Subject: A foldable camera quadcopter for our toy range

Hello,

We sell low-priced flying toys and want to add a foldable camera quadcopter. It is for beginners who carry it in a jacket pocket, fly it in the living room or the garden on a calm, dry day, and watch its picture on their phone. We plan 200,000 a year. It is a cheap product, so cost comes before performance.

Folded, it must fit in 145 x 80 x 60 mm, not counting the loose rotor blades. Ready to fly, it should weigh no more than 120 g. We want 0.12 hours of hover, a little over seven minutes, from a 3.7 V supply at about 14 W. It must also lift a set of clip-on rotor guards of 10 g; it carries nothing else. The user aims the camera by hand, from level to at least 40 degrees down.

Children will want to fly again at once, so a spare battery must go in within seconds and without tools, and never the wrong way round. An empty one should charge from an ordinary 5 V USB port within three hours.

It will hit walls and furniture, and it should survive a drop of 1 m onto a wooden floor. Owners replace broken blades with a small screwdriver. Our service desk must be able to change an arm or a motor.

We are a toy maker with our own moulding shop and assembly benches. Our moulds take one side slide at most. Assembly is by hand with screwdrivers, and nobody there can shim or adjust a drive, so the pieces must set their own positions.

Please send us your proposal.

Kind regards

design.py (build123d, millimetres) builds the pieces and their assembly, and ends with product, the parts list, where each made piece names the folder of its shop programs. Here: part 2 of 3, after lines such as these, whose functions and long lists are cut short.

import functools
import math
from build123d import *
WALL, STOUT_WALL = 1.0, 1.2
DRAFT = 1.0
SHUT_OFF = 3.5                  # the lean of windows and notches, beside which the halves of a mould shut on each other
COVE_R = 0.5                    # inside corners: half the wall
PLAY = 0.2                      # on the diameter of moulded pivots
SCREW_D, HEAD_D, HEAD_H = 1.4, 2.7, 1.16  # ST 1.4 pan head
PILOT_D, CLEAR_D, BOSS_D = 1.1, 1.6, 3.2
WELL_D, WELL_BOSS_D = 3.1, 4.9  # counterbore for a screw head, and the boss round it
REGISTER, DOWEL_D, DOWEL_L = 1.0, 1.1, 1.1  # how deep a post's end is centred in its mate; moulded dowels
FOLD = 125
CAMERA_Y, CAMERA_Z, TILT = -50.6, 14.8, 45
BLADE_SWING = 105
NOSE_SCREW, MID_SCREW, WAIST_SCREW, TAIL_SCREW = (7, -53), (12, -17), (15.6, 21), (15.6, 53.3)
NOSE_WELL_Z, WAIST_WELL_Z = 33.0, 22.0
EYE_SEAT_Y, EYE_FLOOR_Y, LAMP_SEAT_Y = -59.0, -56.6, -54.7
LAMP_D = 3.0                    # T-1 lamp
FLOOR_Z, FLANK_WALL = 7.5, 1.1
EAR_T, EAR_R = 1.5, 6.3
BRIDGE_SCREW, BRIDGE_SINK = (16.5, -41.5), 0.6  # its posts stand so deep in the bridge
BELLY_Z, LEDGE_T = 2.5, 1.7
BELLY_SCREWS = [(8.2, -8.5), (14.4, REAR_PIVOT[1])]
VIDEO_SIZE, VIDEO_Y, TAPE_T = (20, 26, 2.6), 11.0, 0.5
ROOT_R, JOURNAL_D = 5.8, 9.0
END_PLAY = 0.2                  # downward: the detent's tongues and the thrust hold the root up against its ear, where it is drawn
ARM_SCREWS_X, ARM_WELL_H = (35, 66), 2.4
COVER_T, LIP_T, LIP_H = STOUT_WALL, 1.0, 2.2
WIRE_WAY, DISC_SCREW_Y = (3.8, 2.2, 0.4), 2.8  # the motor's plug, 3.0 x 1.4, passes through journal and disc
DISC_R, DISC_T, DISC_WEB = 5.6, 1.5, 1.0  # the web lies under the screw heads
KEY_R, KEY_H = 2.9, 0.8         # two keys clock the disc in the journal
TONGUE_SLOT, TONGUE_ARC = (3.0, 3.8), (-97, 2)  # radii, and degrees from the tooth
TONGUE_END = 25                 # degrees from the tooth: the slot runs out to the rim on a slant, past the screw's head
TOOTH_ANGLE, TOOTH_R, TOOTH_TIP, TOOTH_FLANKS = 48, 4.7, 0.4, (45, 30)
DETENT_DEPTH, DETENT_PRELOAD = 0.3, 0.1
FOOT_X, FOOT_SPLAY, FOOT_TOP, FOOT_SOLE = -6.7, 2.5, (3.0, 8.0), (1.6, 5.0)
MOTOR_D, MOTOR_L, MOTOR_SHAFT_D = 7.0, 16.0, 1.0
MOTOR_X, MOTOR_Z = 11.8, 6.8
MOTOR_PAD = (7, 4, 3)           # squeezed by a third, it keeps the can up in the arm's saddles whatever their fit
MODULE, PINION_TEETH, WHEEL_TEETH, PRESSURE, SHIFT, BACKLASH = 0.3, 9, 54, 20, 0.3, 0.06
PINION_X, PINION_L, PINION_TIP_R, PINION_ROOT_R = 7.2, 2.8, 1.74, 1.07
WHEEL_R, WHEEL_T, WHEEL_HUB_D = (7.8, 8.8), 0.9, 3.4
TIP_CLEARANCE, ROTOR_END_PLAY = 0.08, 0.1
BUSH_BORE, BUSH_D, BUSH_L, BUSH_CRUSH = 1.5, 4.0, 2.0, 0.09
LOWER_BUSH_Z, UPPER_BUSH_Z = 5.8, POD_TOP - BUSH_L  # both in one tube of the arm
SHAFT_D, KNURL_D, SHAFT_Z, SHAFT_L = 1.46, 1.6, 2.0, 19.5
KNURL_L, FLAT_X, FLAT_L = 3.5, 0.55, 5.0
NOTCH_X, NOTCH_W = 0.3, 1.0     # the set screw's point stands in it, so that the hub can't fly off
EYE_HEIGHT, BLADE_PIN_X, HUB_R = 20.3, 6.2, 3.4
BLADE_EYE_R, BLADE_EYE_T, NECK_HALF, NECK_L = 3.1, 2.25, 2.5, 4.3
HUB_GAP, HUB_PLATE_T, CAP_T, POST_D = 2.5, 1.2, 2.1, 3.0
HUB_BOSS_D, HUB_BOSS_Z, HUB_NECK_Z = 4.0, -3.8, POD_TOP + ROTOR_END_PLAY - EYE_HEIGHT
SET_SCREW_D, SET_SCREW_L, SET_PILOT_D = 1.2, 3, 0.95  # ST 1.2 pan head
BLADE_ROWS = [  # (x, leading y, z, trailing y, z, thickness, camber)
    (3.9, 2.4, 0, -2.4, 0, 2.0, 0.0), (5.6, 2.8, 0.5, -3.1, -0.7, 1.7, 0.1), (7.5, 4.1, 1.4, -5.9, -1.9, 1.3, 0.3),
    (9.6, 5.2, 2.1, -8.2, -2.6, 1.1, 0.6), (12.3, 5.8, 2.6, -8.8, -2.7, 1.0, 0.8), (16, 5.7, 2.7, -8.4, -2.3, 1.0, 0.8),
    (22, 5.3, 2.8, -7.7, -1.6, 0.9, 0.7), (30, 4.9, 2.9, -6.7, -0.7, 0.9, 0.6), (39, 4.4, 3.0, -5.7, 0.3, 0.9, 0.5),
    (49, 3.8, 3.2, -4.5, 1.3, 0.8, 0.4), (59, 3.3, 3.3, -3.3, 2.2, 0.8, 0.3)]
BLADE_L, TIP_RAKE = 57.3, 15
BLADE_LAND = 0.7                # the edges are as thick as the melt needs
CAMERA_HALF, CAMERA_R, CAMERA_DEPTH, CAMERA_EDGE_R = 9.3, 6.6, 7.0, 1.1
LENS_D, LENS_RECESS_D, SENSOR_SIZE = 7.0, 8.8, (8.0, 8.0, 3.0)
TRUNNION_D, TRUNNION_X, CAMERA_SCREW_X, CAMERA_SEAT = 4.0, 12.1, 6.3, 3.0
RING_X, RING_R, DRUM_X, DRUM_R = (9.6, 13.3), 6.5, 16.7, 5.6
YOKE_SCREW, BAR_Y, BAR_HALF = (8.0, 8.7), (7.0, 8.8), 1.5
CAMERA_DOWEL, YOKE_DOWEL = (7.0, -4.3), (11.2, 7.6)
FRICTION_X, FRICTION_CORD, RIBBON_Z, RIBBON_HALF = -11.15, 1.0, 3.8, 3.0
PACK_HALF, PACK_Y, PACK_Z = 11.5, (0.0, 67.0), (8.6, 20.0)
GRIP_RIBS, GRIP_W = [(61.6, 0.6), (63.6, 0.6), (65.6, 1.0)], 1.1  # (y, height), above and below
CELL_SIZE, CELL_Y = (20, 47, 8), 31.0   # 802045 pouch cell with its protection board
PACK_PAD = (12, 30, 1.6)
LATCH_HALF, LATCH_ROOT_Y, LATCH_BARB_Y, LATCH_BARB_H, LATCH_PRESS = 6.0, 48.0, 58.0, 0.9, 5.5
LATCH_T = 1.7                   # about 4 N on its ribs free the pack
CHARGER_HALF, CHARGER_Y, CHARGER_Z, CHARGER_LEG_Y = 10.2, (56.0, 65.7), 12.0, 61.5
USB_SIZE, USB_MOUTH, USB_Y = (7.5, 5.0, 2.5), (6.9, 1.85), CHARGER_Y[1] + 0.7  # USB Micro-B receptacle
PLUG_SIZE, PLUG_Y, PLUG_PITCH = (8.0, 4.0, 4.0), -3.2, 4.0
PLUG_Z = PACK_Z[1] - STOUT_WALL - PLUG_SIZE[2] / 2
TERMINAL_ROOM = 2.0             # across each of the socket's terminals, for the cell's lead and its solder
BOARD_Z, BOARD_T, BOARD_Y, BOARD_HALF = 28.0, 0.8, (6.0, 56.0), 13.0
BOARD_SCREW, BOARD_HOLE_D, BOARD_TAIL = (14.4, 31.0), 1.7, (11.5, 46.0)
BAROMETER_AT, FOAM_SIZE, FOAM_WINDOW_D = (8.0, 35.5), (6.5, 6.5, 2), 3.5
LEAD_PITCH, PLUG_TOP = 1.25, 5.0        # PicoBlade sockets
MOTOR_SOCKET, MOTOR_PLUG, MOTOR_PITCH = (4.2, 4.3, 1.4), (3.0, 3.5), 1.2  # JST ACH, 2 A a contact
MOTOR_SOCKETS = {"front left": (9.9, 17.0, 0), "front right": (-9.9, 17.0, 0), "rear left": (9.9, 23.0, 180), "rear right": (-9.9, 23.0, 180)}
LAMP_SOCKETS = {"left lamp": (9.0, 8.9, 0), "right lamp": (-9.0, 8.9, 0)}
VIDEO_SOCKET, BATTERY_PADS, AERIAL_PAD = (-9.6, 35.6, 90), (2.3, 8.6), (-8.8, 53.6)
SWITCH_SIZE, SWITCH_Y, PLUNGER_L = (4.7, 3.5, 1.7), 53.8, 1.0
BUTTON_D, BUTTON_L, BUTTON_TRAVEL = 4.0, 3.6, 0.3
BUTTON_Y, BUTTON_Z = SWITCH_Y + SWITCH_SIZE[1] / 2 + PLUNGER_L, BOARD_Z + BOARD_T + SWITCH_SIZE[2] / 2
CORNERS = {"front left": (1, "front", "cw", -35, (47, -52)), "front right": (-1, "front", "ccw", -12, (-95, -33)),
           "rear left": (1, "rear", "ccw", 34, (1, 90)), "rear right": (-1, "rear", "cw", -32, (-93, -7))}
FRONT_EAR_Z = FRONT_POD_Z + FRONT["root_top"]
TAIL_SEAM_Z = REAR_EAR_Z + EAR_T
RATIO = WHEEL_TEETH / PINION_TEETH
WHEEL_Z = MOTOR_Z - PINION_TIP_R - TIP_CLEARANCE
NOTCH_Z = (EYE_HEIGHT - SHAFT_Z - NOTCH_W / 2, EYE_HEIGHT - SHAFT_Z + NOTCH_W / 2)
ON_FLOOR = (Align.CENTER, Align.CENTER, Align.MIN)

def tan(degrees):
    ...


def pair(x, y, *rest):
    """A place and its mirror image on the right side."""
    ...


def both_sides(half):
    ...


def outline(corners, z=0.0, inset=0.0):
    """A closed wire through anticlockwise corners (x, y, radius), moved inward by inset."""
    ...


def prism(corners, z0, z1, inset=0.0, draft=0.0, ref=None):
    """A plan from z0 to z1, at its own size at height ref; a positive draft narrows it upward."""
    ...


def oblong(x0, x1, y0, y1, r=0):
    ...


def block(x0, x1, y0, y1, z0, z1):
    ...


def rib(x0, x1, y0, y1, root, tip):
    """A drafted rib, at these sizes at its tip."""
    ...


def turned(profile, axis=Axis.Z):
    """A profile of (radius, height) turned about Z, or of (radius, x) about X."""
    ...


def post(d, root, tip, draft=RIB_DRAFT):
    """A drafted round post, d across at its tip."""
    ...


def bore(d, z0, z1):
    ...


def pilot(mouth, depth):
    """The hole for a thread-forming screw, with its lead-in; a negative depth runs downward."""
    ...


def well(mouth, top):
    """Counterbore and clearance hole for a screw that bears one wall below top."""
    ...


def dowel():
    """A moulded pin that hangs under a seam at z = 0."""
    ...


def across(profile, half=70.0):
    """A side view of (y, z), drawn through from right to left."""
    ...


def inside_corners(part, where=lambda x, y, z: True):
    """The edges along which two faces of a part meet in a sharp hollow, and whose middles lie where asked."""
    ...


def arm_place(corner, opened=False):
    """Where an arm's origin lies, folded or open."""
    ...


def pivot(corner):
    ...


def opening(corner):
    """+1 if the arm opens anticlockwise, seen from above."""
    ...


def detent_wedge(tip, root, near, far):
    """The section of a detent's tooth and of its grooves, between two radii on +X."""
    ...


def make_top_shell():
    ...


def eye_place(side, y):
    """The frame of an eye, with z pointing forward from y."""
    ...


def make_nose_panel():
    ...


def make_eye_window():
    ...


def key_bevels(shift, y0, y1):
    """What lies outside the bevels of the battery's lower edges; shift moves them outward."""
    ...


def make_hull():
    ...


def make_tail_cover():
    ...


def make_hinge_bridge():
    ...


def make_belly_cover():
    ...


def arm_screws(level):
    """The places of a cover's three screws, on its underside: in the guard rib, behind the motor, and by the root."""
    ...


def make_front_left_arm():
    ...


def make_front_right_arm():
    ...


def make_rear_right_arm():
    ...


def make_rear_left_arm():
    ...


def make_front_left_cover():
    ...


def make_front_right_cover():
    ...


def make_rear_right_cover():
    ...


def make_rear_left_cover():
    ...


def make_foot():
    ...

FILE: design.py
def make_hinge_disc():
    """Keeps an arm's journal in its ear; its two tongues press their teeth into the ear's grooves."""
    (inner, outer), (root, tip) = TONGUE_SLOT, TONGUE_ARC
    middle = (inner + outer) / 2
    at = lambda r, degrees: Vector(r, 0).rotate(Axis.Z, degrees)
    with BuildPart() as disc:
        Cylinder(DISC_R, DISC_T, align=ON_FLOOR)
        with BuildSketch():  # the keys
            Rectangle(JOURNAL_D, WIRE_WAY[1] - 0.1)
            Circle(KEY_R, mode=Mode.INTERSECT)
        extrude(amount=-KEY_H)
        with PolarLocations(0, 2, TOOTH_ANGLE):
            add(detent_wedge(-END_PLAY - DETENT_DEPTH - DETENT_PRELOAD, 0, TOOTH_R, DISC_R - 0.15))
        with BuildSketch():
            RectangleRounded(*WIRE_WAY)
            with Locations((0, DISC_SCREW_Y), (0, -DISC_SCREW_Y)):
                Circle(CLEAR_D / 2)
            for tooth in (TOOTH_ANGLE, TOOTH_ANGLE + 180):
                SlotArc(Edge.make_circle(middle, start_angle=tooth + root, end_angle=tooth + tip), outer - inner)
                SlotCenterPoint(at(DISC_R, tooth + TONGUE_END), at(middle + 0.1, tooth + tip), outer - inner - 0.02)
        extrude(amount=DISC_T, both=True, mode=Mode.SUBTRACT)
        with BuildSketch(Plane.XY.offset(DISC_WEB)):
            SlotCenterToCenter(2 * DISC_SCREW_Y, HEAD_D + 0.1, rotation=90)
        extrude(amount=DISC_T, mode=Mode.SUBTRACT)
    return disc.part


# ======== Rotor drive ========

def pinion_half_angle(r):
    """Half the angle that a pinion tooth spans at radius r."""
    involute = lambda a: math.tan(a) - a
    pitch, alpha = MODULE * PINION_TEETH / 2, math.radians(PRESSURE)
    base = pitch * math.cos(alpha)
    return MODULE * (math.pi / 2 + 2 * SHIFT * math.tan(alpha)) / (2 * pitch) + involute(alpha) - involute(math.acos(min(base / r, 1)))


def make_pinion():
    base = MODULE * PINION_TEETH / 2 * math.cos(math.radians(PRESSURE))
    point = lambda r, s: Vector(r * math.cos(pinion_half_angle(r)), s * r * math.sin(pinion_half_angle(r)))
    with BuildPart() as pinion:
        with BuildSketch(mode=Mode.PRIVATE) as tooth:
            with BuildLine():
                for s in (1, -1):
                    Line((0, 0), point(base, s))
                    Spline(*(point(base + (PINION_TIP_R - base) * f, s) for f in (0, 0.15, 0.4, 0.7, 1)))
                ThreePointArc(point(PINION_TIP_R, 1), (PINION_TIP_R, 0), point(PINION_TIP_R, -1))
            make_face()
        with BuildSketch():
            Circle(PINION_ROOT_R)
            with PolarLocations(0, PINION_TEETH):
                add(tooth.sketch)
            Circle((MOTOR_SHAFT_D - 0.01) / 2, mode=Mode.SUBTRACT)
        extrude(amount=PINION_L)
    return pinion.part


def make_crown_wheel():
    """At each radius a tooth is that of the rack which rolls on the pinion there."""
    back, tip = WHEEL_Z, MOTOR_Z - PINION_ROOT_R - TIP_CLEARANCE
    sections = []
    for r in WHEEL_R:
        rolling = r / RATIO
        lean = math.tan(math.acos(MODULE * WHEEL_TEETH / 2 * math.cos(math.radians(PRESSURE)) / r))
        half = lambda z: (2 * math.pi * r / WHEEL_TEETH - BACKLASH) / 2 - rolling * pinion_half_angle(rolling) + lean * (MOTOR_Z - rolling - z)
        sections.append(Wire.make_polygon([(r, s * half(z), z) for s, z in ((1, back), (1, tip), (-1, tip), (-1, back))]))
    low, high, hub = SHAFT_Z, LOWER_BUSH_Z, WHEEL_HUB_D / 2
    with BuildPart() as wheel:
        add(turned([(0, low), (hub - 0.04, low), (hub, back - WHEEL_T), (WHEEL_R[1] + 0.05, back - WHEEL_T), (WHEEL_R[1] + 0.05, back),
                    (hub, back), (hub - 0.02, high), (0, high)]))
        with PolarLocations(0, WHEEL_TEETH):
            add(Solid.make_loft(sections, ruled=True))
        with Locations((0, 0, high)):
            Hole((KNURL_D - 0.09) / 2)
            with PolarLocations(4.9, 6):
                Hole(1.7)
    return wheel.part


def make_rotor_shaft():
    r = SHAFT_D / 2
    with BuildPart() as shaft:
        add(turned([(0, 0), (r - 0.2, 0), (KNURL_D / 2, 0.3), (KNURL_D / 2, KNURL_L), (r, KNURL_L),
                    (r, SHAFT_L - 0.2), (r - 0.2, SHAFT_L), (0, SHAFT_L)]))
        add([block(-1, 1, -FLAT_X, -1, SHAFT_L - FLAT_L, SHAFT_L), block(-1, 1, -NOTCH_X, -1, *NOTCH_Z)], mode=Mode.SUBTRACT)
    return shaft.part


def make_bush():
    with BuildPart() as bush:
        Cylinder(BUSH_D / 2, BUSH_L, align=ON_FLOOR)
        chamfer(bush.edges().filter_by(GeomType.CIRCLE), 0.15)
        Hole(BUSH_BORE / 2)
    return bush.part


def make_motor():
    """The can, from its front face at z = 0 back to its end cap."""
    with BuildPart() as motor:
        Cylinder(MOTOR_D / 2, MOTOR_L, align=(Align.CENTER, Align.CENTER, Align.MAX))
        chamfer(motor.edges().filter_by(GeomType.CIRCLE), 0.2)
        Cylinder(1.4, 0.5, align=ON_FLOOR)
        add(bore(MOTOR_SHAFT_D + 0.06, 1 - MOTOR_L, 1), mode=Mode.SUBTRACT)
    return motor.part


def make_motor_shaft():
    with BuildPart() as shaft:
        end = MOTOR_X - PINION_X
        add(bore(MOTOR_SHAFT_D, 1.05 - MOTOR_L, end))
        with BuildSketch(Plane.XY.offset(end - 0.4)):  # the knurl under the pinion
            with PolarLocations(MOTOR_SHAFT_D / 2 - 0.02, 8):
                RegularPolygon(0.06, 4)
        extrude(amount=0.6 - PINION_L)
    return shaft.part


# ======== Hubs and blades ========

def make_hub():
    low, top = -HUB_GAP / 2 - HUB_PLATE_T, HUB_GAP / 2
    side = SET_SCREW_L + NOTCH_X - 0.1
    swing = math.radians(BLADE_SWING)
    end = BLADE_PIN_X - (NECK_HALF + 0.02 - side * math.cos(swing)) / math.sin(swing)  # its corners stop the blades' necks
    shaft_end = SHAFT_Z + SHAFT_L - EYE_HEIGHT
    with BuildPart() as hub:
        with BuildSketch(Plane.XY.offset(low)):
            SlotCenterToCenter(2 * BLADE_PIN_X, 2 * HUB_R)
        extrude(amount=HUB_PLATE_T)
        add([block(-end, end, -side, side, -top, top), post(3.6, low, HUB_NECK_Z)])
        with Locations(*pair(BLADE_PIN_X, 0)):
            add(turned([(0, HUB_BOSS_Z), (HUB_BOSS_D / 2 - 0.5, HUB_BOSS_Z), (HUB_BOSS_D / 2, HUB_BOSS_Z + 0.5), (HUB_BOSS_D / 2, low), (0, low)]))
            add(turned([(0, -top), (POST_D / 2, -top), (POST_D / 2, top - 0.3), (POST_D / 2 - 0.3, top), (0, top)]))
            add(pilot(top, -3.8), mode=Mode.SUBTRACT)
        # The hole for the shaft's flat
        add(bore(SHAFT_D + 0.04, HUB_NECK_Z, top) - block(-1, 1, -FLAT_X - 0.02, -1, shaft_end - FLAT_L, top), mode=Mode.SUBTRACT)
        add(set_screw_hole(side), mode=Mode.SUBTRACT)
    return hub.part


def set_screw_hole(mouth):
    return Rot(90, 0, 0) * bore(SET_PILOT_D, FLAT_X, mouth)


def make_hub_cap():
    low, top = HUB_GAP / 2, HUB_GAP / 2 + CAP_T
    with BuildPart() as cap:
        with BuildSketch(Plane.XY.offset(low)):
            SlotCenterToCenter(2 * BLADE_PIN_X, 2 * HUB_R)
        extrude(amount=CAP_T)
        fillet(cap.faces().sort_by(Axis.Z)[-1].edges(), 0.8)
        with BuildSketch(Plane.XY.offset(top)):
            with GridLocations(4.8, 2.5, 2, 2):
                RectangleRounded(2.8, 1.8, 0.4)
        extrude(amount=-0.8, mode=Mode.SUBTRACT)
        with Locations(*pair(BLADE_PIN_X, 0, top)):
            CounterBoreHole(CLEAR_D / 2, WELL_D / 2 + 0.2, HEAD_H)
    return cap.part


def blade_curve(row, lift, beyond=0.0):
    """The arc from trailing to leading edge, lift (-0.5 to 0.5) thicknesses off the camber line."""
    x, lead_y, lead_z, trail_y, trail_z, thick, camber = row
    lead, trail = Vector(x, lead_y, lead_z), Vector(x, trail_y, trail_z)
    land, more = Vector(0, 0, lift * max(BLADE_LAND, thick - 0.5)), (lead - trail).normalized() * beyond
    return Edge.make_three_point_arc(trail + land - more, (lead + trail) / 2 + (0, 0, camber + lift * thick + 0.01 * (not lift)), lead + land + more)


@functools.cache
def make_ccw_blade():
    sections = []
    for row in BLADE_ROWS:
        back, face = blade_curve(row, 0.5), blade_curve(row, -0.5)
        sections.append(Wire([back, Edge.make_line(back @ 1, face @ 1), face, Edge.make_line(face @ 0, back @ 0)]))
    with BuildPart() as blade:
        add(Solid.make_loft(sections))
        add(Location((BLADE_L, 0), TIP_RAKE) * block(0, 9, -9, 9, -9, 9), mode=Mode.SUBTRACT)
        with BuildSketch(Plane.XY.offset(-BLADE_EYE_T / 2)):
            Circle(BLADE_EYE_R)
            Rectangle(NECK_L, 2 * NECK_HALF, align=(Align.MIN, Align.CENTER))
            Circle((POST_D + PLAY) / 2, mode=Mode.SUBTRACT)
        extrude(amount=BLADE_EYE_T)
    return blade.part


def make_cw_blade():
    return mirror(make_ccw_blade(), Plane.XZ)


# ======== Camera ========

def camera_half(inset, depth):
    """Half the camera's box, from the seam at z = 0."""
    return prism(oblong(-CAMERA_HALF, CAMERA_HALF, -CAMERA_R, CAMERA_R, 1.5), -inset, depth - inset, inset, 2, 0)


def trunnions():
    r = TRUNNION_D / 2
    return [Rot(0, 0, turn) * turned([(0, CAMERA_HALF - 0.8), (r, CAMERA_HALF - 0.8), (r, TRUNNION_X - 0.3), (r - 0.3, TRUNNION_X), (0, TRUNNION_X)], Axis.X)
            for turn in (0, 180)]


def dowel_pads(near, root):
    """In the camera's two lower corners, from near the middle out to the walls."""
    return [rib(s * (CAMERA_DOWEL[0] - 1.3), s * (CAMERA_HALF - 0.7), 0.7 - CAMERA_R, -near, root, 0) for s in (1, -1)]


def make_camera_front():
    """Drawn with its face up and its top toward +y."""
    with BuildPart() as front:
        add(camera_half(0, CAMERA_DEPTH))
        fillet(front.faces().sort_by(Axis.Z)[-1].edges(), CAMERA_EDGE_R)
        add(trunnions())
        add([camera_half(STOUT_WALL, CAMERA_DEPTH - 0.2), block(-20, 20, -20, 20, -5, 0)], mode=Mode.SUBTRACT)
        with Locations((0, 0, CAMERA_DEPTH)):
            CounterSinkHole(LENS_D / 2 + 0.1, LENS_RECESS_D / 2, counter_sink_angle=100)
        with Locations(*pair(CAMERA_SCREW_X, 0)):
            add(post(BOSS_D, CAMERA_DEPTH - 1, 0))
        add([rib(s * CAMERA_SCREW_X, s * (CAMERA_HALF - 0.7), -1.4, 1.4, CAMERA_DEPTH - 1, 0.2) for s in (1, -1)])
        add([rib(-0.6, 0.6, s * (SENSOR_SIZE[1] / 2 + 0.05), s * (CAMERA_R - 0.7), CAMERA_DEPTH - 1, 0.2) for s in (1, -1)])
        add([rib(x - 0.6, x + 0.6, s * 2.9, s * (CAMERA_R - 0.7), CAMERA_DEPTH - 1, SENSOR_SIZE[2] / 2) for x, _ in pair(3, 0) for s in (1, -1)])
        add([*dowel_pads(3.0, CAMERA_DEPTH - 1.2), *(Pos(x, y) * dowel() for x, y in pair(*CAMERA_DOWEL))])
        add([Pos(x, y) * pilot(0, 4) for x, y in pair(CAMERA_SCREW_X, 0)], mode=Mode.SUBTRACT)
    return front.part


def camera_barrel(inset):
    return camera_half(inset, CAMERA_DEPTH + 2) & turned([(0, -12), (CAMERA_R - 0.05 - inset, -12), (CAMERA_R - 0.05 - inset, 12), (0, 12)], Axis.X)


def make_camera_back():
    """Drawn with its back up and its top toward +y."""
    reach, lean = BAR_Y[0] + 1.2, Rot(TILT, 0, 0)
    with BuildPart() as back:
        add([camera_barrel(0), *trunnions()])
        # Two lugs meet the yoke's bar: one level, one tilted
        add(across([(BAR_HALF, 5), (BAR_HALF, reach), (BAR_HALF + 1.3, reach), (BAR_HALF + 1.4, 5)], 1.5))
        corner = [(lean * Pos(0, -BAR_HALF, z)).position for z in (5, reach)]
        add(across([(corner[0].Y, corner[0].Z), (corner[0].Y, 0), (corner[1].Y - 0.1, 0), (corner[1].Y, corner[1].Z)], 1.5))
        add([camera_barrel(STOUT_WALL), block(-20, 20, -20, 20, -5, 0)], mode=Mode.SUBTRACT)
        add([pad & camera_barrel(0.5) for pad in dowel_pads(1.2, CAMERA_R)])
        add([Pos(x, y) * bore(DOWEL_D + 0.1, 0, DOWEL_L + 0.5) for x, y in pair(*CAMERA_DOWEL)], mode=Mode.SUBTRACT)
        with Locations(*pair(CAMERA_SCREW_X, 0)):
            add([post(WELL_BOSS_D + 0.4, CAMERA_R - 1, CAMERA_SEAT - STOUT_WALL), post(BOSS_D + 0.9, CAMERA_SEAT, 0)])
            add([Rot(180, 0, 0) * well(-CAMERA_R, WALL - CAMERA_SEAT), bore(CLEAR_D, 0, CAMERA_SEAT)], mode=Mode.SUBTRACT)
        add(rib(-0.6, 0.6, -2, 2, CAMERA_R - STOUT_WALL + 0.1, SENSOR_SIZE[2] / 2))
        add(block(-RIBBON_HALF - 0.2, RIBBON_HALF + 0.2, RIBBON_Z - 0.5, RIBBON_Z + 0.5, 1, CAMERA_R), mode=Mode.SUBTRACT)
    return back.part


def make_lens_module():
    with BuildPart() as module:
        Box(*SENSOR_SIZE)
        Cylinder(LENS_D / 2, CAMERA_DEPTH - 0.9, align=ON_FLOOR)
        add(turned([(0, CAMERA_DEPTH - 1.5), (1.2, CAMERA_DEPTH - 1.6), (2.6, CAMERA_DEPTH - 0.9), (0, CAMERA_DEPTH - 0.9)]), mode=Mode.SUBTRACT)
    return module.part


def yoke_half(pinned):
    """Two rings, the drum beside the right one, and the bar between them, with two dowels or their holes."""
    near, far = RING_X
    ring = lambda s: [(0, s * near), (1, s * near), (RING_R - 0.4, s * (near + 0.15)), (RING_R, s * (near + 0.55)),
                      (RING_R, s * (far - 0.55)), (RING_R - 0.4, s * (far - 0.15))]
    drum = [(DRUM_R - 0.6, -far - 0.1), (DRUM_R, -far - 0.7), (DRUM_R, -DRUM_X + 0.8), (DRUM_R - 0.7, -DRUM_X + 0.15), (1, -DRUM_X), (0, -DRUM_X)]
    pocket = lambda a, b, r, s: turned([(0, s * a), (1, s * a), (r, s * (a + 0.1)), (r, s * (b - 0.1)), (1, s * b), (0, s * b)], Axis.X)
    with BuildPart() as yoke:
        add([turned([*ring(1), (1, far), (0, far)], Axis.X), turned([*ring(-1), *drum], Axis.X)])
        # Bar, lugs, pockets, bearings and the friction ring's groove
        with BuildSketch():
            with Locations((0, sum(BAR_Y) / 2)):
                RectangleRounded(2 * far - 1.6, BAR_Y[1] - BAR_Y[0], 0.6)
            with Locations(*pair((near + far) / 2 - 0.2, RING_R + 0.3)):
                Rectangle(2.2, 2.4)
            with Locations(*pair(*YOKE_SCREW)):
                Circle(BOSS_D / 2 + 0.2)
                Circle(CLEAR_D / 2, mode=Mode.SUBTRACT)
        extrude(amount=BAR_HALF)
        groove = TRUNNION_D + 1.7 * FRICTION_CORD
        add([pocket(near + 1.1, far - 1.0, RING_R - 1.1, 1), pocket(far - 0.7, DRUM_X - 1.1, DRUM_R - 1.5, -1),
             Rot(0, 90, 0) * bore(TRUNNION_D + PLAY, -far + 0.6, near + 1.3), Rot(0, 90, 0) * bore(groove, FRICTION_X - 0.65, FRICTION_X + 0.65),
             block(-30, 30, -30, 30, -10, 0)], mode=Mode.SUBTRACT)
        with Locations(*pair(*YOKE_DOWEL)):
            if pinned:
                add(dowel())
            else:
                add(bore(DOWEL_D + 0.1, 0, BAR_HALF), mode=Mode.SUBTRACT)
    return yoke.part


def make_upper_yoke():
    return yoke_half(pinned=False)


def make_lower_yoke():
    return mirror(yoke_half(pinned=True), Plane.XY)


def make_friction_ring():
    with BuildPart() as ring:
        Torus((TRUNNION_D + FRICTION_CORD) / 2, FRICTION_CORD / 2)
    return ring.part


# ======== Battery and electrics ========

def pack_plan():
    return oblong(-PACK_HALF, PACK_HALF, *PACK_Y, 1.5)


def pack_notches(grow=0.0):
    """In the case's rim: for the socket in front, and for the latch and the charging socket at the rear."""
    top, w, usb = PACK_Z[1], PLUG_SIZE[0] / 2 + grow, USB_SIZE[0] / 2 + 0.2 + grow
    notch = lambda half, y0, y1, low: prism(oblong(-half, half, y0, y1), low - grow, top, 0, -SHUT_OFF)
    return [notch(w, -2, 1.6, PLUG_Z - PLUG_SIZE[2] / 2), notch(LATCH_HALF + 0.4 + grow, PACK_Y[1] - 1.6, PACK_Y[1] + 2, top - LATCH_T - 2),
            notch(usb, PACK_Y[1] - 1.6, PACK_Y[1] + 2, CHARGER_Z + BOARD_T - 0.2)]


def grip_ribs(face, way):
    """For the thumb and finger that draw the pack out."""
    return [rib(-LATCH_HALF + 0.3, LATCH_HALF - 0.3, y - GRIP_W / 2, y + GRIP_W / 2, face, face + way * high) for y, high in GRIP_RIBS]


def make_battery_case():
    low, rim = PACK_Z[0], PACK_Z[1] - STOUT_WALL
    floor, (front, rear) = low + WALL / 2, (CELL_Y + s * (CELL_SIZE[1] / 2 + 0.8) for s in (-1, 1))
    with BuildPart() as room:
        add(prism(pack_plan(), low + WALL, rim + 1, WALL, -DRAFT, rim))
        add(key_bevels(-1.5 * WALL, *PACK_Y), mode=Mode.SUBTRACT)
    with BuildPart() as case:
        add(prism(pack_plan(), low, rim, 0, -DRAFT, rim))
        chamfer(case.faces().sort_by(Axis.Z)[0].edges(), 0.4)
        add([room.part, *pack_notches()], mode=Mode.SUBTRACT)
        add(grip_ribs(low, -1))
        for s in (1, -1):  # ribs at the cell's ends, under the socket, and under the charging board
            add([rib(s * 1.5, s * 5.5, front - 0.6, front + 0.6, floor, rim - 1.5), rib(s * 3, s * (PACK_HALF - 0.7), rear - 0.6, rear + 0.6, floor, rim - 1.5),
                 rib(s * 2.9, s * 4.1, 0.6, front + 0.3, floor, PLUG_Z - PLUG_SIZE[2] / 2),
                 rib(s * (CHARGER_HALF - 1.6), s * (PACK_HALF - 0.7), CHARGER_LEG_Y - 0.6, CHARGER_LEG_Y + 0.6, floor, CHARGER_Z),
                 rib(s * 2.4, s * 3.6, CHARGER_Y[1] - 1.5, PACK_Y[1] - 0.7, floor, CHARGER_Z)])
        add(key_bevels(0, -1, PACK_Y[1] + 1), mode=Mode.SUBTRACT)
        seats = (low, CHARGER_Z, PLUG_Z - PLUG_SIZE[2] / 2)  # the ribs' tops stay square for board and socket
        fillet(inside_corners(case.part, lambda x, y, z: z < rim - 2 and (y < front + 1 and z < seats[2] or z < CHARGER_Z or abs(y - rear) < 1)
                              and all(abs(z - seat) > 0.1 for seat in seats)), COVE_R)
        # The way for the cell's two leads, through the front ribs to the socket's terminals
        half, sill = (PLUG_PITCH + TERMINAL_ROOM) / 2, PLUG_Z - TERMINAL_ROOM / 2
        mouth = half + tan(DRAFT) * (rim - sill)
        with BuildSketch(Plane.XZ.offset(-front)):
            add(Face(outline(both_sides([(half, sill, COVE_R), (mouth, rim, 0)]))))
        extrude(amount=WALL, both=True, mode=Mode.SUBTRACT)
    return case.part


def make_battery_lid():
    rim, top, gap = PACK_Z[1] - STOUT_WALL, PACK_Z[1], 1.0
    with BuildPart() as lid:
        add(prism(pack_plan(), rim, top))
        add(across([(-0.4, top - 0.8), (1.8, top + 0.3), (-0.4, top + 0.3)]), mode=Mode.SUBTRACT)  # the lead-in under the hull's lugs
        add([block(s * LATCH_HALF, s * (LATCH_HALF + gap), LATCH_ROOT_Y, PACK_Y[1] + 1, rim, top) for s in (1, -1)], mode=Mode.SUBTRACT)
        add([block(s * (PACK_HALF - WALL - 1.3), s * (PACK_HALF - WALL - 0.1), 10, LATCH_ROOT_Y + 5, rim - 0.8, rim) for s in (1, -1)])
        add([rib(s * (CHARGER_HALF - 1.2), s * CHARGER_HALF, CHARGER_LEG_Y - 1.2, CHARGER_LEG_Y + 1.2, rim, CHARGER_Z + BOARD_T) for s in (1, -1)])
        # The latch: its barb catches behind the tail wall, and the thumb on its ribs frees it
        add(across([(LATCH_ROOT_Y - 6, rim), (LATCH_ROOT_Y - 4, top - LATCH_T), (PACK_Y[1], top - LATCH_T), (PACK_Y[1], rim)], LATCH_HALF))
        add(across([(LATCH_BARB_Y - 2.5, top), (LATCH_BARB_Y, top), (LATCH_BARB_Y, top + LATCH_BARB_H), (LATCH_BARB_Y - 0.5, top + LATCH_BARB_H)], LATCH_HALF))
        add(grip_ribs(top, 1))
    return lid.part


def charger_corners():
    return oblong(-CHARGER_HALF, CHARGER_HALF, *CHARGER_Y, 1)


def make_charging_board():
    with BuildPart() as board:
        with BuildSketch():
            add(Face(outline(charger_corners())))
        extrude(amount=BOARD_T)
    return board.part


def make_usb_socket():
    """From its mouth at y = 0; the tongue lies in the wide side."""
    (w, length, h), (wide, high) = USB_SIZE, USB_MOUTH
    x, low, top = wide / 2, (h - high) / 2, (h + high) / 2
    with BuildPart() as socket:
        Box(w, length, h, align=(Align.CENTER, Align.MAX, Align.MIN))
        with BuildSketch(Plane.XZ):
            Polygon((0.75 - x, low), (x - 0.75, low), (x, low + 0.75), (x, top), (-x, top), (-x, low + 0.75), align=None)
        extrude(amount=3.5, mode=Mode.SUBTRACT)
        add(block(-2.5, 2.5, -3.5, -0.8, top - 0.9, top - 0.3))
    return socket.part


def make_cell():
    with BuildPart() as cell:
        Box(*CELL_SIZE, align=ON_FLOOR)
        fillet(cell.edges(), 1.5)
    return cell.part


def pad(size, window=0.0):
    with BuildPart() as foam:
        with BuildSketch():
            RectangleRounded(*size[:2], 1)
            if window:
                Circle(window / 2, mode=Mode.SUBTRACT)
        extrude(amount=size[2])
    return foam.part


def make_cell_pad():
    return pad(PACK_PAD)


def make_barometer_foam():
    return pad(FOAM_SIZE)


def make_motor_pad():
    return pad(MOTOR_PAD)


def make_foam_frame():
    return pad(FOAM_SIZE, FOAM_WINDOW_D)


def make_foam_tape():
    return pad((VIDEO_SIZE[0] - 4, VIDEO_SIZE[1] - 6, TAPE_T))


def make_battery_socket():
    w, _, h = PLUG_SIZE
    with BuildPart() as socket:
        add([block(-w / 2, w / 2, 0, CELL_Y - CELL_SIZE[1] / 2 - 1.5, -h / 2, h / 2), block(-w / 2 - 1, w / 2 + 1, WALL + 0.15, 2.2, -h / 2, h / 2)])
        add([Pos(x, 0) * Rot(-90, 0, 0) * bore(1.06, 0, 4.5) for x, _ in pair(PLUG_PITCH / 2, 0)], mode=Mode.SUBTRACT)
    return socket.part


def make_battery_plug():
    with BuildPart() as plug:
        Box(*PLUG_SIZE)
        add([Pos(x, 0) * Rot(-90, 0, 0) * turned([(0, 0), (0.5, 0), (0.5, 6.8), (0.2, 7.2), (0, 7.2)]) for x, _ in pair(PLUG_PITCH / 2, 0)])
    return plug.part


def board_corners():
    (x, y), (tail_x, tail_y) = BOARD_SCREW, BOARD_TAIL
    return both_sides([(BOARD_HALF, BOARD_Y[0], 1), (BOARD_HALF, y - 2.8, 1), (x + 2.6, y - 2.8, 2), (x + 2.6, y + 2.8, 2), (BOARD_HALF, y + 2.8, 1),
                       (BOARD_HALF, tail_y - 1.5, 1), (tail_x, tail_y, 1), (tail_x, BOARD_Y[1], 1)])


def make_flight_board():
    with BuildPart() as board:
        with BuildSketch():
            add(Face(outline(board_corners())))
            with Locations(*pair(*BOARD_SCREW)):
                Circle(BOARD_HOLE_D / 2, mode=Mode.SUBTRACT)
        extrude(amount=BOARD_T)
    return board.part


def plug_body(poles, grow=0.0):
    """A lead's plug, with the key that lets it in one way only."""
    half = LEAD_PITCH * (poles - 1) / 2 + 0.95 + grow
    return block(-half, half, -1 - grow, 1 + grow, 0, PLUG_TOP - 1) + block(-0.4 - grow, 0.4 + grow, 0, 1.3 + grow, 0, PLUG_TOP - 1)


def make_lead_socket(poles=2):
    with BuildPart() as socket:
        Box(LEAD_PITCH * (poles - 1) + 3, 3.2, 4.2, align=ON_FLOOR)
        add(Pos(0, 0, 1) * plug_body(poles, -0.01), mode=Mode.SUBTRACT)
    return socket.part


def make_lead_plug(poles=2):
    with BuildPart() as plug:
        add(plug_body(poles))
        with Locations((0, 0, PLUG_TOP - 1)):  # its flange
            Box(LEAD_PITCH * (poles - 1) + 3, 3.2, 0.8, align=(Align.CENTER, Align.CENTER, Align.MAX))
    return plug.part


def motor_plug_body(grow=0.0):
    """The flat plug of a motor's leads, which leave toward -y, and its key."""
    (w, length), h = MOTOR_PLUG, MOTOR_SOCKET[2]
    return block(-w / 2 - grow, w / 2 + grow, -length / 2 - grow, length / 2 + grow, 0, h) + block(0, w / 2 + 0.25 + grow, 0.4 - grow, 1.1 + grow, 0, h)


def make_motor_socket():
    with BuildPart() as socket:
        Box(*MOTOR_SOCKET, align=ON_FLOOR)
        add([motor_plug_body(-0.01), block(-1.1, 1.1, -MOTOR_SOCKET[1], 0, 0.4, MOTOR_SOCKET[2])], mode=Mode.SUBTRACT)
    return socket.part


def make_motor_plug():
    with BuildPart() as plug:
        add(motor_plug_body())
    return plug.part


def make_video_board():
    w, length, h = VIDEO_SIZE
    with BuildPart() as board:
        Box(w, length, 0.8, align=ON_FLOOR)
        with Locations((0, 3)):
            Box(w - 5, length - 10, h, align=ON_FLOOR)
        with Locations((0, 1.6 - length / 2)):
            Box(9, 3.2, 2, align=ON_FLOOR)
    return board.part


def make_lamp():
    with BuildPart() as lamp:
        add(turned([(0, 0), (1.9, 0), (1.9, 1), (LAMP_D / 2, 1), (LAMP_D / 2, 3.66), (0, 3.66)]))
        with Locations((0, 0, 3.66)):
            Sphere(LAMP_D / 2, arc_size1=0, align=ON_FLOOR)
        with Locations(*pair(1.25, 0)):
            Box(0.5, 0.5, 4, align=(Align.CENTER, Align.CENTER, Align.MAX))
    return lamp.part


def make_switch():
    w, length, h = SWITCH_SIZE
    with BuildPart() as switch:
        Box(w, length, h, align=ON_FLOOR)
        add(block(-1.05, 1.05, length / 2 - 1.5 - BUTTON_TRAVEL, length, h / 2 - 0.5, h / 2 + 0.5), mode=Mode.SUBTRACT)
    return switch.part


def make_switch_plunger():
    _, length, h = SWITCH_SIZE
    with BuildPart() as plunger:
        add(block(-1, 1, length / 2 - 1.5, length / 2 + PLUNGER_L, h / 2 - 0.45, h / 2 + 0.45))
    return plunger.part


def make_power_button():
    r = BUTTON_D / 2
    with BuildPart() as button:
        add(turned([(0, 0), (r + 0.8, 0), (r + 0.8, WALL), (r, WALL), (r, BUTTON_L - 0.4), (r - 0.4, BUTTON_L), (0, BUTTON_L)]))
    return button.part

def screw(length, d=SCREW_D):
    """A pan-head screw for plastics, with a cross recess."""
    r, head, h = (size * d / SCREW_D for size in (SCREW_D / 2, HEAD_D / 2, HEAD_H))
    with BuildPart() as part:
        add(turned([(0, -length), (0.1 * d, -length), (r, 0.8 * d - length), (r, 0), (head, 0), (head, 0.58 * h), (0.7 * head, h), (0, h)]))
        with BuildSketch(Plane.XY.offset(h)):
            Rectangle(1.1 * d, d / 4)
            Rectangle(d / 4, 1.1 * d)
        extrude(amount=-h / 2, mode=Mode.SUBTRACT)
    return part.part


# ======== Where the copies lie ========

def rotor_place(corner):
    """The hub's frame: on the rotor axis, at the height of the blade eyes."""
    return Location(arm_place(corner).position + (0, 0, EYE_HEIGHT), CORNERS[corner][3])


def blade_place(corner, k):
    return rotor_place(corner) * Rot(0, 0, 180 * k) * Location((BLADE_PIN_X, 0), CORNERS[corner][4][k])


def motor_place(corner, x=MOTOR_X):
    """On the motor's axis, with z toward the rotor and x upward."""
    return arm_place(corner) * Location(Plane((x, 0, MOTOR_Z), (0, 0, 1), (-1, 0, 0)))


def outboard(corner):
    """+1 if an arm is as its function draws it, -1 if it is the mirror image."""
    return -opening(corner)


def arm_screw_places(corner):
    spots = [place.position for place in arm_screws(CORNERS[corner][1])]
    return [arm_place(corner) * Pos(x, y * outboard(corner), z + ARM_WELL_H - WALL) for x, y, z in spots]


def disc_place(corner):
    return Location(pivot(corner), 90)


def socket_place(x, y, turn):
    return Location((x, y, BOARD_Z + BOARD_T), turn)


UP = Rot(180, 0, 0)  # a screw that is driven upward
CAMERA = Pos(0, CAMERA_Y, CAMERA_Z)
FORWARD, BACKWARD = Rot(90, 0, 0), Location(Plane((0, 0, 0), (-1, 0, 0), (0, 1, 0)))
FRONTS, REARS = ["front left", "front right"], ["rear left", "rear right"]
BLADES = [(corner, k) for hand in ("cw", "ccw") for corner in CORNERS if CORNERS[corner][2] == hand for k in (0, 1)]

if __name__ == "__main__":
    short_screw, long_screw, through_screw, set_screw = screw(4), screw(5), screw(6), screw(SET_SCREW_L, SET_SCREW_D)
    eye_window, lamp, foot, disc = make_eye_window(), make_lamp(), make_foot(), make_hinge_disc()
    motor, motor_shaft, pinion, wheel = make_motor(), make_motor_shaft(), make_pinion(), make_crown_wheel()
    shaft, bush, hub, cap = make_rotor_shaft(), make_bush(), make_hub(), make_hub_cap()
    cw_blade, ccw_blade, motor_pad = make_cw_blade(), make_ccw_blade(), make_motor_pad()
    socket, plug, motor_socket, motor_plug = make_lead_socket(), make_lead_plug(), make_motor_socket(), make_motor_plug()
    cell_z = PACK_Z[0] + WALL
    assembly = Compound(children=[
        Location() * make_hull(),  # Hull-1
        Location() * make_top_shell(),  # Top shell-1
        Location() * make_tail_cover(),  # Tail cover-1
        Location() * make_belly_cover(),  # Belly cover-1
        Location() * make_hinge_bridge(),  # Hinge bridge-1
        Location() * make_nose_panel(),  # Nose panel-1
        *[eye_place(side, EYE_SEAT_Y) * eye_window for side in (1, -1)],  # Eye window
        *[eye_place(side, LAMP_SEAT_Y + 1) * lamp for side in (1, -1)],  # Lamp
        arm_place("front left") * make_front_left_arm(),  # Front left arm-1
        arm_place("front right") * make_front_right_arm(),  # Front right arm-1
        arm_place("rear left") * make_rear_left_arm(),  # Rear left arm-1
        arm_place("rear right") * make_rear_right_arm(),  # Rear right arm-1
        arm_place("front left") * make_front_left_cover(),  # Front left cover-1
        arm_place("front right") * make_front_right_cover(),  # Front right cover-1
        arm_place("rear left") * make_rear_left_cover(),  # Rear left cover-1
        arm_place("rear right") * make_rear_right_cover(),  # Rear right cover-1
        *[arm_place(c) * Pos(FOOT_X, 0) * foot for c in FRONTS],  # Foot
        *[disc_place(c) * disc for c in CORNERS],  # Hinge disc
        *[motor_place(c) * motor for c in CORNERS],  # Motor
        *[motor_place(c) * motor_shaft for c in CORNERS],  # Motor shaft
        *[arm_place(c) * Pos(MOTOR_X + MOTOR_L / 2, 0, COVER_T) * motor_pad for c in CORNERS],  # Motor pad
        *[motor_place(c, PINION_X + PINION_L) * pinion for c in CORNERS],  # Pinion
        *[arm_place(c) * wheel for c in CORNERS],  # Crown wheel
        *[rotor_place(c) * Pos(0, 0, SHAFT_Z - EYE_HEIGHT) * shaft for c in CORNERS],  # Rotor shaft
        *[arm_place(c) * Pos(0, 0, z) * bush for c in CORNERS for z in (UPPER_BUSH_Z, LOWER_BUSH_Z)],  # Bush
        *[rotor_place(c) * hub for c in CORNERS],  # Hub
        *[rotor_place(c) * cap for c in CORNERS],  # Hub cap
        *[blade_place(c, k) * cw_blade for c, k in BLADES[:4]],  # Clockwise blade
        *[blade_place(c, k) * ccw_blade for c, k in BLADES[4:]],  # Anticlockwise blade
        CAMERA * FORWARD * make_camera_front(),  # Camera front-1
        CAMERA * BACKWARD * make_camera_back(),  # Camera back-1
        CAMERA * FORWARD * make_lens_module(),  # Lens module-1
        CAMERA * Pos(FRICTION_X, 0) * Rot(0, 90, 0) * make_friction_ring(),  # Friction ring-1
        CAMERA * make_upper_yoke(),  # Upper yoke-1
        CAMERA * make_lower_yoke(),  # Lower yoke-1
        Pos(0, 0, BOARD_Z) * make_flight_board(),  # Flight board-1
        *[socket_place(*place) * motor_socket for place in MOTOR_SOCKETS.values()],  # Motor socket
        *[socket_place(*place) * motor_plug for place in MOTOR_SOCKETS.values()],  # Motor plug
        *[socket_place(*place) * socket for place in LAMP_SOCKETS.values()],  # Lead socket
        *[socket_place(*place) * Pos(0, 0, 1) * plug for place in LAMP_SOCKETS.values()],  # Lead plug
        socket_place(*VIDEO_SOCKET) * make_lead_socket(3),  # Video socket-1
        socket_place(*VIDEO_SOCKET) * Pos(0, 0, 1) * make_lead_plug(3),  # Video plug-1
        Pos(*BAROMETER_AT, BOARD_Z + BOARD_T) * make_foam_frame(),  # Foam frame-1
        Pos(*BAROMETER_AT, BOARD_Z + BOARD_T + FOAM_SIZE[2]) * make_barometer_foam(),  # Barometer foam-1
        socket_place(0, SWITCH_Y, 0) * make_switch(),  # Switch-1
        socket_place(0, SWITCH_Y, 0) * make_switch_plunger(),  # Switch plunger-1
        Pos(0, BUTTON_Y, BUTTON_Z) * BACKWARD * make_power_button(),  # Power button-1
        Pos(0, VIDEO_Y, FLOOR_Z - TAPE_T) * make_foam_tape(),  # Foam tape-1
        Pos(0, VIDEO_Y, FLOOR_Z - TAPE_T) * Rot(0, 180, 0) * make_video_board(),  # Video board-1
        Pos(0, PLUG_Y, PLUG_Z) * make_battery_plug(),  # Battery plug-1
        Location() * make_battery_case(),  # Battery case-1
        Location() * make_battery_lid(),  # Battery lid-1
        Pos(0, CELL_Y, cell_z) * make_cell(),  # Cell-1
        Pos(0, CELL_Y - 5, cell_z + CELL_SIZE[2]) * make_cell_pad(),  # Cell pad-1
        Pos(0, 0, PLUG_Z) * make_battery_socket(),  # Battery socket-1
        Pos(0, 0, CHARGER_Z) * make_charging_board(),  # Charging board-1
        Pos(0, USB_Y, CHARGER_Z + BOARD_T) * make_usb_socket(),  # USB socket-1
        *[place * UP * short_screw for c in CORNERS for place in arm_screw_places(c)],  # Arm screw
        *[disc_place(c) * Pos(0, s * DISC_SCREW_Y, DISC_WEB) * long_screw for c in CORNERS for s in (1, -1)],  # Disc screw
        *[rotor_place(c) * Pos(x, y, HUB_GAP / 2 + CAP_T - HEAD_H) * short_screw for c in CORNERS for x, y in pair(BLADE_PIN_X, 0)],  # Hub screw
        *[rotor_place(c) * Pos(0, -NOTCH_X - SET_SCREW_L) * FORWARD * set_screw for c in CORNERS],  # Set screw
        *[Pos(x, y, top - WALL) * UP * long_screw for x, y, top in (*pair(*NOSE_SCREW, NOSE_WELL_Z), *pair(*WAIST_SCREW, WAIST_WELL_Z))],  # Shell screw
        *[Pos(x, y, FRONT_EAR_Z - WALL) * UP * through_screw for x, y in pair(*MID_SCREW)],  # Through screw
        *[Pos(x, y, TAIL_SEAM_Z - WALL) * UP * short_screw for x, y in pair(*TAIL_SCREW)],  # Tail screw
        *[Pos(x, y, FRONT_EAR_Z + EAR_T) * long_screw for x, y in pair(*BRIDGE_SCREW)],  # Bridge screw
        *[Pos(x, y, BOARD_Z + BOARD_T) * short_screw for x, y in pair(*BOARD_SCREW)],  # Board screw
        *[Pos(x, y, BELLY_Z + ARM_WELL_H - WALL) * UP * short_screw for place in BELLY_SCREWS for x, y in pair(*place)],  # Belly screw
        *[CAMERA * Pos(x, y, -BAR_HALF) * UP * through_screw for x, y in pair(*YOKE_SCREW)],  # Yoke screw
        *[CAMERA * BACKWARD * Pos(x, y, CAMERA_SEAT) * through_screw for x, y in pair(CAMERA_SCREW_X, 0)],  # Camera screw
    ])

    GREY, BLACK = "#454c50 plastic", "#1e1e21 plastic"
    NUMBER = {corner: k + 1 for k, corner in enumerate(CORNERS)}

    def made(name, material="ABS", finish=GREY, **more):
        return {name: {"folder": name.lower().replace(" ", "_"), "material": material, "finish": finish, **more}}

    def bought(name, what, finish, material, grams):
        return {name: {"bought": what, "finish": finish, "material": material, "grams": grams}}

    def copies(name, count, corner=None):
        """The copies of a piece: all of them, or the count that belong to one corner."""
        first = (NUMBER[corner] - 1) * count if corner else 0
        return [f"{name}-{first + k + 1}" for k in range(count)]

    def one(name, corner):
        return f"{name}-{NUMBER[corner]}"

    def arm(corner, part="arm"):
        return f"{corner.capitalize()} {part}-1"

    def blade(corner, k):
        index = BLADES.index((corner, k))
        return f"{'Clockwise' if index < 4 else 'Anticlockwise'} blade-{index % 4 + 1}"

    def point(place, *xyz):
        return [round(v, 3) for v in (place * Pos(*xyz)).position]

    def way(place, *xyz):
        return [round(v, 5) for v in (place * Pos(*xyz)).position - place.position]

    def put(names, direction=(0, 0, 1), travel=60):
        return {"put": [names] if isinstance(names, str) else names, "from": list(direction), "travel": travel}

    ABOVE, BELOW, AHEAD, BEHIND = (0, 0, 1), (0, 0, -1), (0, -1, 0), (0, 1, 0)
    MOTOR = ("coreless brushed motor 716, 3.7 V 6 W, 17000 rpm a volt, 1 mm shaft with knurled end; seen from the shaft, "
             "two turn clockwise (red plus, blue minus) and two anticlockwise (white plus, black minus)")
    SWITCH = "side-push tactile switch 4.7 x 3.5, 12 V 50 mA"

    pieces = {}
    for name in ("Hull", "Top shell", "Tail cover", "Belly cover", "Hinge bridge", "Foot", "Camera front", "Camera back", "Upper yoke", "Lower yoke",
                 "Power button", "Battery case", "Battery lid", *(f"{c.capitalize()} {part}" for c in CORNERS for part in ("arm", "cover"))):
        pieces |= made(name)
    for name in ("Motor pad", "Foam frame", "Barometer foam", "Cell pad"):
        pieces |= made(name, "foam", "black foam")
    pieces |= (made("Nose panel", finish="#2c2c30 plastic") | made("Eye window", "PC", "clear")
               | made("Hinge disc", "acetal (POM)", "white plastic", flexible=True) | made("Crown wheel", "acetal (POM)", "white plastic")
               | made("Pinion", "PA6", "white plastic") | made("Rotor shaft", "stainless steel 420", "stainless steel")
               | made("Hub", "PA6", BLACK) | made("Hub cap", "PA6", BLACK)
               | made("Clockwise blade", "PP", "#2e2e31 plastic") | made("Anticlockwise blade", "PP", "#2e2e31 plastic")
               | made("Flight board", "FR4", "green plastic") | made("Charging board", "FR4", "green plastic")
               | bought("Motor", MOTOR, "nickel", "steel", 2.7) | bought("Motor shaft", MOTOR, "stainless steel", "steel", 0.1)
               | bought("Bush", "oiled sintered bronze bush 1.5 x 4 x 2", "bronze", "sintered bronze", 0.14)
               | bought("Lens module", "CMOS camera module 2 MP with lens and ribbon", "#15151a plastic", "plastic", 0.6)
               | bought("Video board", "Wi-Fi video module 3.7 V 1 W with printed aerial", "green paint", "FR4", 2.0)
               | bought("Foam tape", "double-sided foam tape 0.5", "white foam", "foam", 0.03)
               | bought("Cell", "lithium-polymer pouch cell 802045, 3.7 V 500 mAh 25C, with protection board and thermistor", "aluminium", "lithium cell", 12.5)
               | bought("Battery socket", "two-pole battery socket 10 A", "black plastic", "PA6", 0.3)
               | bought("Battery plug", "two-pole battery plug 10 A", "black plastic", "PA6", 0.25)
               | bought("USB socket", "USB Micro-B receptacle, surface mount, 1.8 A", "nickel", "steel", 0.2)
               | bought("Motor socket", "JST ACH header BM02B-ACHSS, 1.2 mm, 2 poles, 2 A", "white plastic", "PA6", 0.03)
               | bought("Motor plug", "JST ACH plug ACHR-02V-S, 1.2 mm, 2 poles, 2 A", "white plastic", "PA6", 0.02)
               | bought("Lead socket", "PicoBlade header 1.25 mm, 2 poles", "white plastic", "PA6", 0.05)
               | bought("Lead plug", "PicoBlade plug 1.25 mm, 2 poles", "white plastic", "PA6", 0.03)
               | bought("Video socket", "PicoBlade header 1.25 mm, 3 poles", "white plastic", "PA6", 0.07)
               | bought("Video plug", "PicoBlade plug 1.25 mm, 3 poles", "white plastic", "PA6", 0.04)
               | bought("Switch", SWITCH, "nickel", "plastic", 0.05) | bought("Switch plunger", SWITCH, "black plastic", "plastic", 0.01)
               | {"Lamp": {"bought": "LED 3", "finish": "white plastic"}, "Friction ring": {"bought": f"ORING {TRUNNION_D:g}x{FRICTION_CORD:g}"}})
    pieces["Set screw"] = {"bought": f"TAPPING {SET_SCREW_D}x{SET_SCREW_L}", "finish": "nickel"}
    for length, uses in ((4, "Arm Hub Tail Board Belly"), (5, "Disc Shell Bridge"), (6, "Through Yoke Camera")):
        pieces |= {f"{use} screw": {"bought": f"TAPPING {SCREW_D}x{length}", "finish": "blackened steel" if use == "Hub" else "nickel"} for use in uses.split()}

    pack = ["Battery case-1", "Battery lid-1", "Cell-1", "Cell pad-1", "Battery socket-1", "Charging board-1", "USB socket-1"]
    sockets = [*copies("Motor socket", len(MOTOR_SOCKETS)), *copies("Lead socket", len(LAMP_SOCKETS)), "Video socket-1"]
    plugs = [name.replace("socket", "plug") for name in sockets]
    bodies = {"frame": ["Hull-1"], "camera": ["Camera front-1", "Camera back-1", "Lens module-1", "Friction ring-1", *copies("Camera screw", 2)],
              "battery": pack, "button": ["Power button-1", "Switch plunger-1"]}
    # The weld is ultrasonic, and the foam is self-adhesive, the motor pads on both faces.
    joins = [["Battery lid-1", "Battery case-1", "weld"], ["Cell pad-1", "Cell-1", "glue"], ["Battery plug-1", "Hull-1", "glue"],
             ["Lens module-1", "Camera front-1", "glue"], ["Lower yoke-1", "Upper yoke-1", "glue"],
             ["Foam tape-1", "Hull-1", "glue"], ["Video board-1", "Foam tape-1", "glue"],
             ["Foam frame-1", "Flight board-1", "glue"], ["Barometer foam-1", "Foam frame-1", "glue"],
             ["USB socket-1", "Charging board-1", "solder"], *([name, "Flight board-1", "solder"] for name in ("Switch-1", *sockets)),
             *([a, b, "press"] for a, b in zip(plugs, sockets)),
             *([name, "Nose panel-1", "glue"] for name in (*copies("Eye window", 2), *copies("Lamp", 2)))]
    joints = [{"name": "camera tilt", "type": "hinge", "on": "frame", "moves": "camera", "at": point(CAMERA, 0, 0, 0), "axis": [1, 0, 0],
               "range": [0, TILT], "holds_by": ["Friction ring-1", "Upper yoke-1"]},
              {"name": "battery", "type": "slide", "on": "frame", "moves": "battery", "at": [0, CELL_Y, PLUG_Z], "axis": [0, 1, 0],
               "range": [0, PACK_Y[1]], "comes_out": True, "after": {"battery latch": LATCH_PRESS}, "holds_by": ["Battery lid-1", "Tail cover-1"]},
              {"name": "button", "type": "slide", "on": "frame", "moves": "button", "at": [0, BUTTON_Y, BUTTON_Z], "axis": [0, -1, 0],
               "range": [0, BUTTON_TRAVEL], "holds_by": ["Switch plunger-1", "Switch-1"]}]
    stops = [{"joint": "camera tilt", "at": 0, "between": ["Camera back-1", "Upper yoke-1"]},
             {"joint": "camera tilt", "at": TILT, "between": ["Camera back-1", "Lower yoke-1"]},
             {"joint": "battery", "at": 0, "between": ["Battery case-1", "Hull-1"]},
             {"joint": "button", "at": 0, "between": ["Power button-1", "Tail cover-1"]},  # after its 0.4 of free way
             {"joint": "button", "at": BUTTON_TRAVEL, "between": ["Switch plunger-1", "Switch-1"]}]
    couples, drives, bends, arm_groups, rotor_steps = [], [], [], [], {}
    for c, (side, level, hand, _, swings) in CORNERS.items():
        place, ear, opened = arm_place(c), "Hinge bridge-1" if level == "front" else "Hull-1", {f"{c} fold": FOLD}
        upper_bush, lower_bush = copies("Bush", 2, c)
        foot_of, cover_screws = [one("Foot", c)] * (level == "front"), copies("Arm screw", len(arm_screws(level)), c)
        bodies[f"{c} arm"] = [arm(c), arm(c, "cover"), one("Motor", c), one("Motor pad", c), one("Hinge disc", c), upper_bush, lower_bush, *foot_of,
                              *cover_screws, *copies("Disc screw", 2, c)]
        bodies[f"{c} motor"] = [one("Motor shaft", c), one("Pinion", c)]
        bodies[f"{c} rotor"] = [*(one(name, c) for name in ("Rotor shaft", "Crown wheel", "Hub", "Hub cap", "Set screw")), *copies("Hub screw", 2, c)]
        joins += [[upper_bush, arm(c), "press"], [lower_bush, arm(c), "press"],
                  [one("Pinion", c), one("Motor shaft", c), "press"], [one("Crown wheel", c), one("Rotor shaft", c), "press"],
                  [one("Motor", c), one("Motor pad", c), "glue"],
                  *([name, arm(c, "cover"), "glue"] for name in (one("Motor pad", c), *foot_of))]
        joints += [{"name": f"{c} fold", "type": "hinge", "on": "frame", "moves": f"{c} arm", "at": list(pivot(c)), "axis": [0, 0, opening(c)],
                    "range": [0, FOLD], "holds_by": [one("Hinge disc", c), ear]},
                   {"name": f"{c} rotor", "type": "hinge", "on": f"{c} arm", "moves": f"{c} rotor", "at": point(place, 0, 0, EYE_HEIGHT),
                    "axis": [0, 0, 1], "after": opened},
                   {"name": f"{c} motor", "type": "hinge", "on": f"{c} arm", "moves": f"{c} motor", "at": point(place, MOTOR_X, 0, MOTOR_Z),
                    "axis": way(place, 1, 0, 0)}]
        stops += [{"joint": f"{c} fold", "at": at, "between": [arm(c), "Hull-1"]} for at in (0, FOLD)]
        couples.append({"follows": f"{c} motor", "drive": f"{c} rotor", "ratio": RATIO, "between": [one("Pinion", c), one("Crown wheel", c)]})
        # Through 6 : 1 at 88 %, the motor gives 3.0 N mm at 1.1 A, and 4.3 N mm at 1.55 A and 6,600 rpm, which lift 40 g.
        # Hover takes 2.8 N mm at 5,300 rpm.
        drives.append({"joint": f"{c} rotor", "by": [one("Motor", c), one("Motor shaft", c)], "rated": 0.003, "peak": 0.0043, "speed": 39600, "brake": False})
        bends.append([one("Hinge disc", c), ear])
        for k, swing in enumerate(swings):
            name, ends = f"{c} blade {k + 1}", [-BLADE_SWING - swing, BLADE_SWING - swing]
            bodies[name] = [blade(c, k)]
            joints.append({"name": name, "type": "hinge", "on": f"{c} rotor", "moves": name, "at": point(blade_place(c, k), 0, 0, 0), "axis": [0, 0, 1],
                           "range": ends, "after": {**opened, f"{c} blade {2 - k}": -swings[1 - k]}})
            stops += [{"joint": name, "at": at, "between": [blade(c, k), one("Hub", c)]} for at in ends]
        arm_groups += [
            {"group": f"{c} motor", "steps": [{"put": [one("Motor", c), one("Motor shaft", c)]}, put(one("Pinion", c), way(place, -1, 0, 0), 10)]},
            {"group": f"{c} spindle", "steps": [{"put": [one("Rotor shaft", c)]}, put(one("Crown wheel", c), BELOW, 20)]},
            {"group": f"{c} cover", "steps": [{"put": [arm(c, "cover")]}, put(one("Motor pad", c), ABOVE, 15)]},
            {"group": f"{c} arm", "steps": [{"put": [arm(c)]}, put(upper_bush, ABOVE, 10), put(lower_bush, BELOW, 15), put(f"@{c} motor", BELOW, 20),
                                            put(f"@{c} spindle", BELOW, 30), put(f"@{c} cover", BELOW, 20), put(cover_screws, BELOW, 15),
                                            *(put(name, BELOW, 10) for name in foot_of)]}]
        rotor_steps[c] = [put(one("Hub", c), ABOVE, 10), put(one("Set screw", c), way(rotor_place(c), 0, -1, 0), 6),
                          put([blade(c, 0), blade(c, 1)], ABOVE, 15), put(one("Hub cap", c), ABOVE, 10), put(copies("Hub screw", 2, c), ABOVE, 10)]

    # The battery plug comes on the flight board's leads, and goes into its cradle once the board is screwed down. All plugs go in from above
    # while the shell is off. The ribbon stays outside the hull: it is plugged into the video board from below, and the belly cover closes over it.
    order = [
        *arm_groups,
        *({"group": f"{c} wing", "steps": [{"put": [f"@{c} arm"]}, *rotor_steps[c]]} for c in REARS),
        {"group": "camera", "steps": [{"put": ["Camera front-1"]}, put("Lens module-1", BEHIND, 15), put("Camera back-1", BEHIND, 15),
                                      put(copies("Camera screw", 2), BEHIND, 15), put("Friction ring-1", (-1, 0, 0), 6)]},
        {"group": "camera mount", "steps": [{"put": ["Upper yoke-1"]}, {**put("@camera", BELOW, 20), "turn": {"at": point(CAMERA, 0, 0, 0), "axis": [1, 0, 0], "angle": TILT}},
                                            put("Lower yoke-1", BELOW, 20)]},
        {"group": "nose", "steps": [{"put": ["Nose panel-1"]}, put(copies("Eye window", 2), AHEAD, 10), put(copies("Lamp", 2), BEHIND, 10)]},
        {"group": "board", "steps": [{"put": ["Flight board-1"]}, put(sockets, ABOVE, 10),
                                     put(["Switch-1", "Switch plunger-1"], ABOVE, 10), put("Foam frame-1", ABOVE, 10), put("Barometer foam-1", ABOVE, 10)]},
        {"group": "tail", "steps": [{"put": ["Tail cover-1"]}, put("Power button-1", AHEAD, 40)]},
        {"group": "charger", "steps": [{"put": ["Charging board-1"]}, put("USB socket-1", ABOVE, 10)]},
        {"group": "battery", "steps": [{"put": ["Battery case-1"]}, put("Cell-1", ABOVE, 20), put("Battery socket-1", ABOVE, 20), put("@charger", ABOVE, 20),
                                       put("Cell pad-1", ABOVE, 10), put("Battery lid-1", ABOVE, 15)]},
        {"put": ["Hull-1"]}, put("Foam tape-1", BELOW), put("Video board-1", BELOW),
        *(put(f"@{c} wing", BELOW) for c in REARS), put([one("Hinge disc", c) for c in REARS]), put([name for c in REARS for name in copies("Disc screw", 2, c)]),
        put("@board"), put(copies("Board screw", 2)), put("Battery plug-1"), put("@tail"), put(copies("Tail screw", 2), BELOW),
        *({**put(f"@{c} arm"), "turn": {"at": list(pivot(c)), "axis": [0, 0, opening(c)], "angle": FOLD / 2}} for c in FRONTS),
        put("Hinge bridge-1"), put(copies("Bridge screw", 2)),
        put([one("Hinge disc", c) for c in FRONTS]), put([name for c in FRONTS for name in copies("Disc screw", 2, c)]),
        put("@nose"), put(plugs),
        put("Top shell-1"), put([*copies("Shell screw", 4), *copies("Through screw", 2)], BELOW),
        put("@camera mount", AHEAD), put(copies("Yoke screw", 2), BELOW), put("Belly cover-1", BELOW), put(copies("Belly screw", 4), BELOW),
        *(step for c in FRONTS for step in rotor_steps[c]), put("@battery", BEHIND, 70)]

    def leads(d, colours, *route):
        """Wires side by side. Each station is (body, frame, point, heading, step from one wire to the next)."""
        return [{"d": d, "finish": f"{colour} plastic",
                 "through": [[body, point(frame, *(Vector(at) + Vector(step) * (k - (len(colours) - 1) / 2))), way(frame, *Vector(heading).normalized())]
                             for body, frame, at, heading, step in route]} for k, colour in enumerate(colours)]

    def fixed(at, heading, step=(0, 0, 0)):
        return "frame", Location(), at, heading, step

    def into_plug(x, y, turn):
        return "frame", socket_place(x, y, turn), (0, 0, PLUG_TOP), BELOW, (LEAD_PITCH, 0, 0)
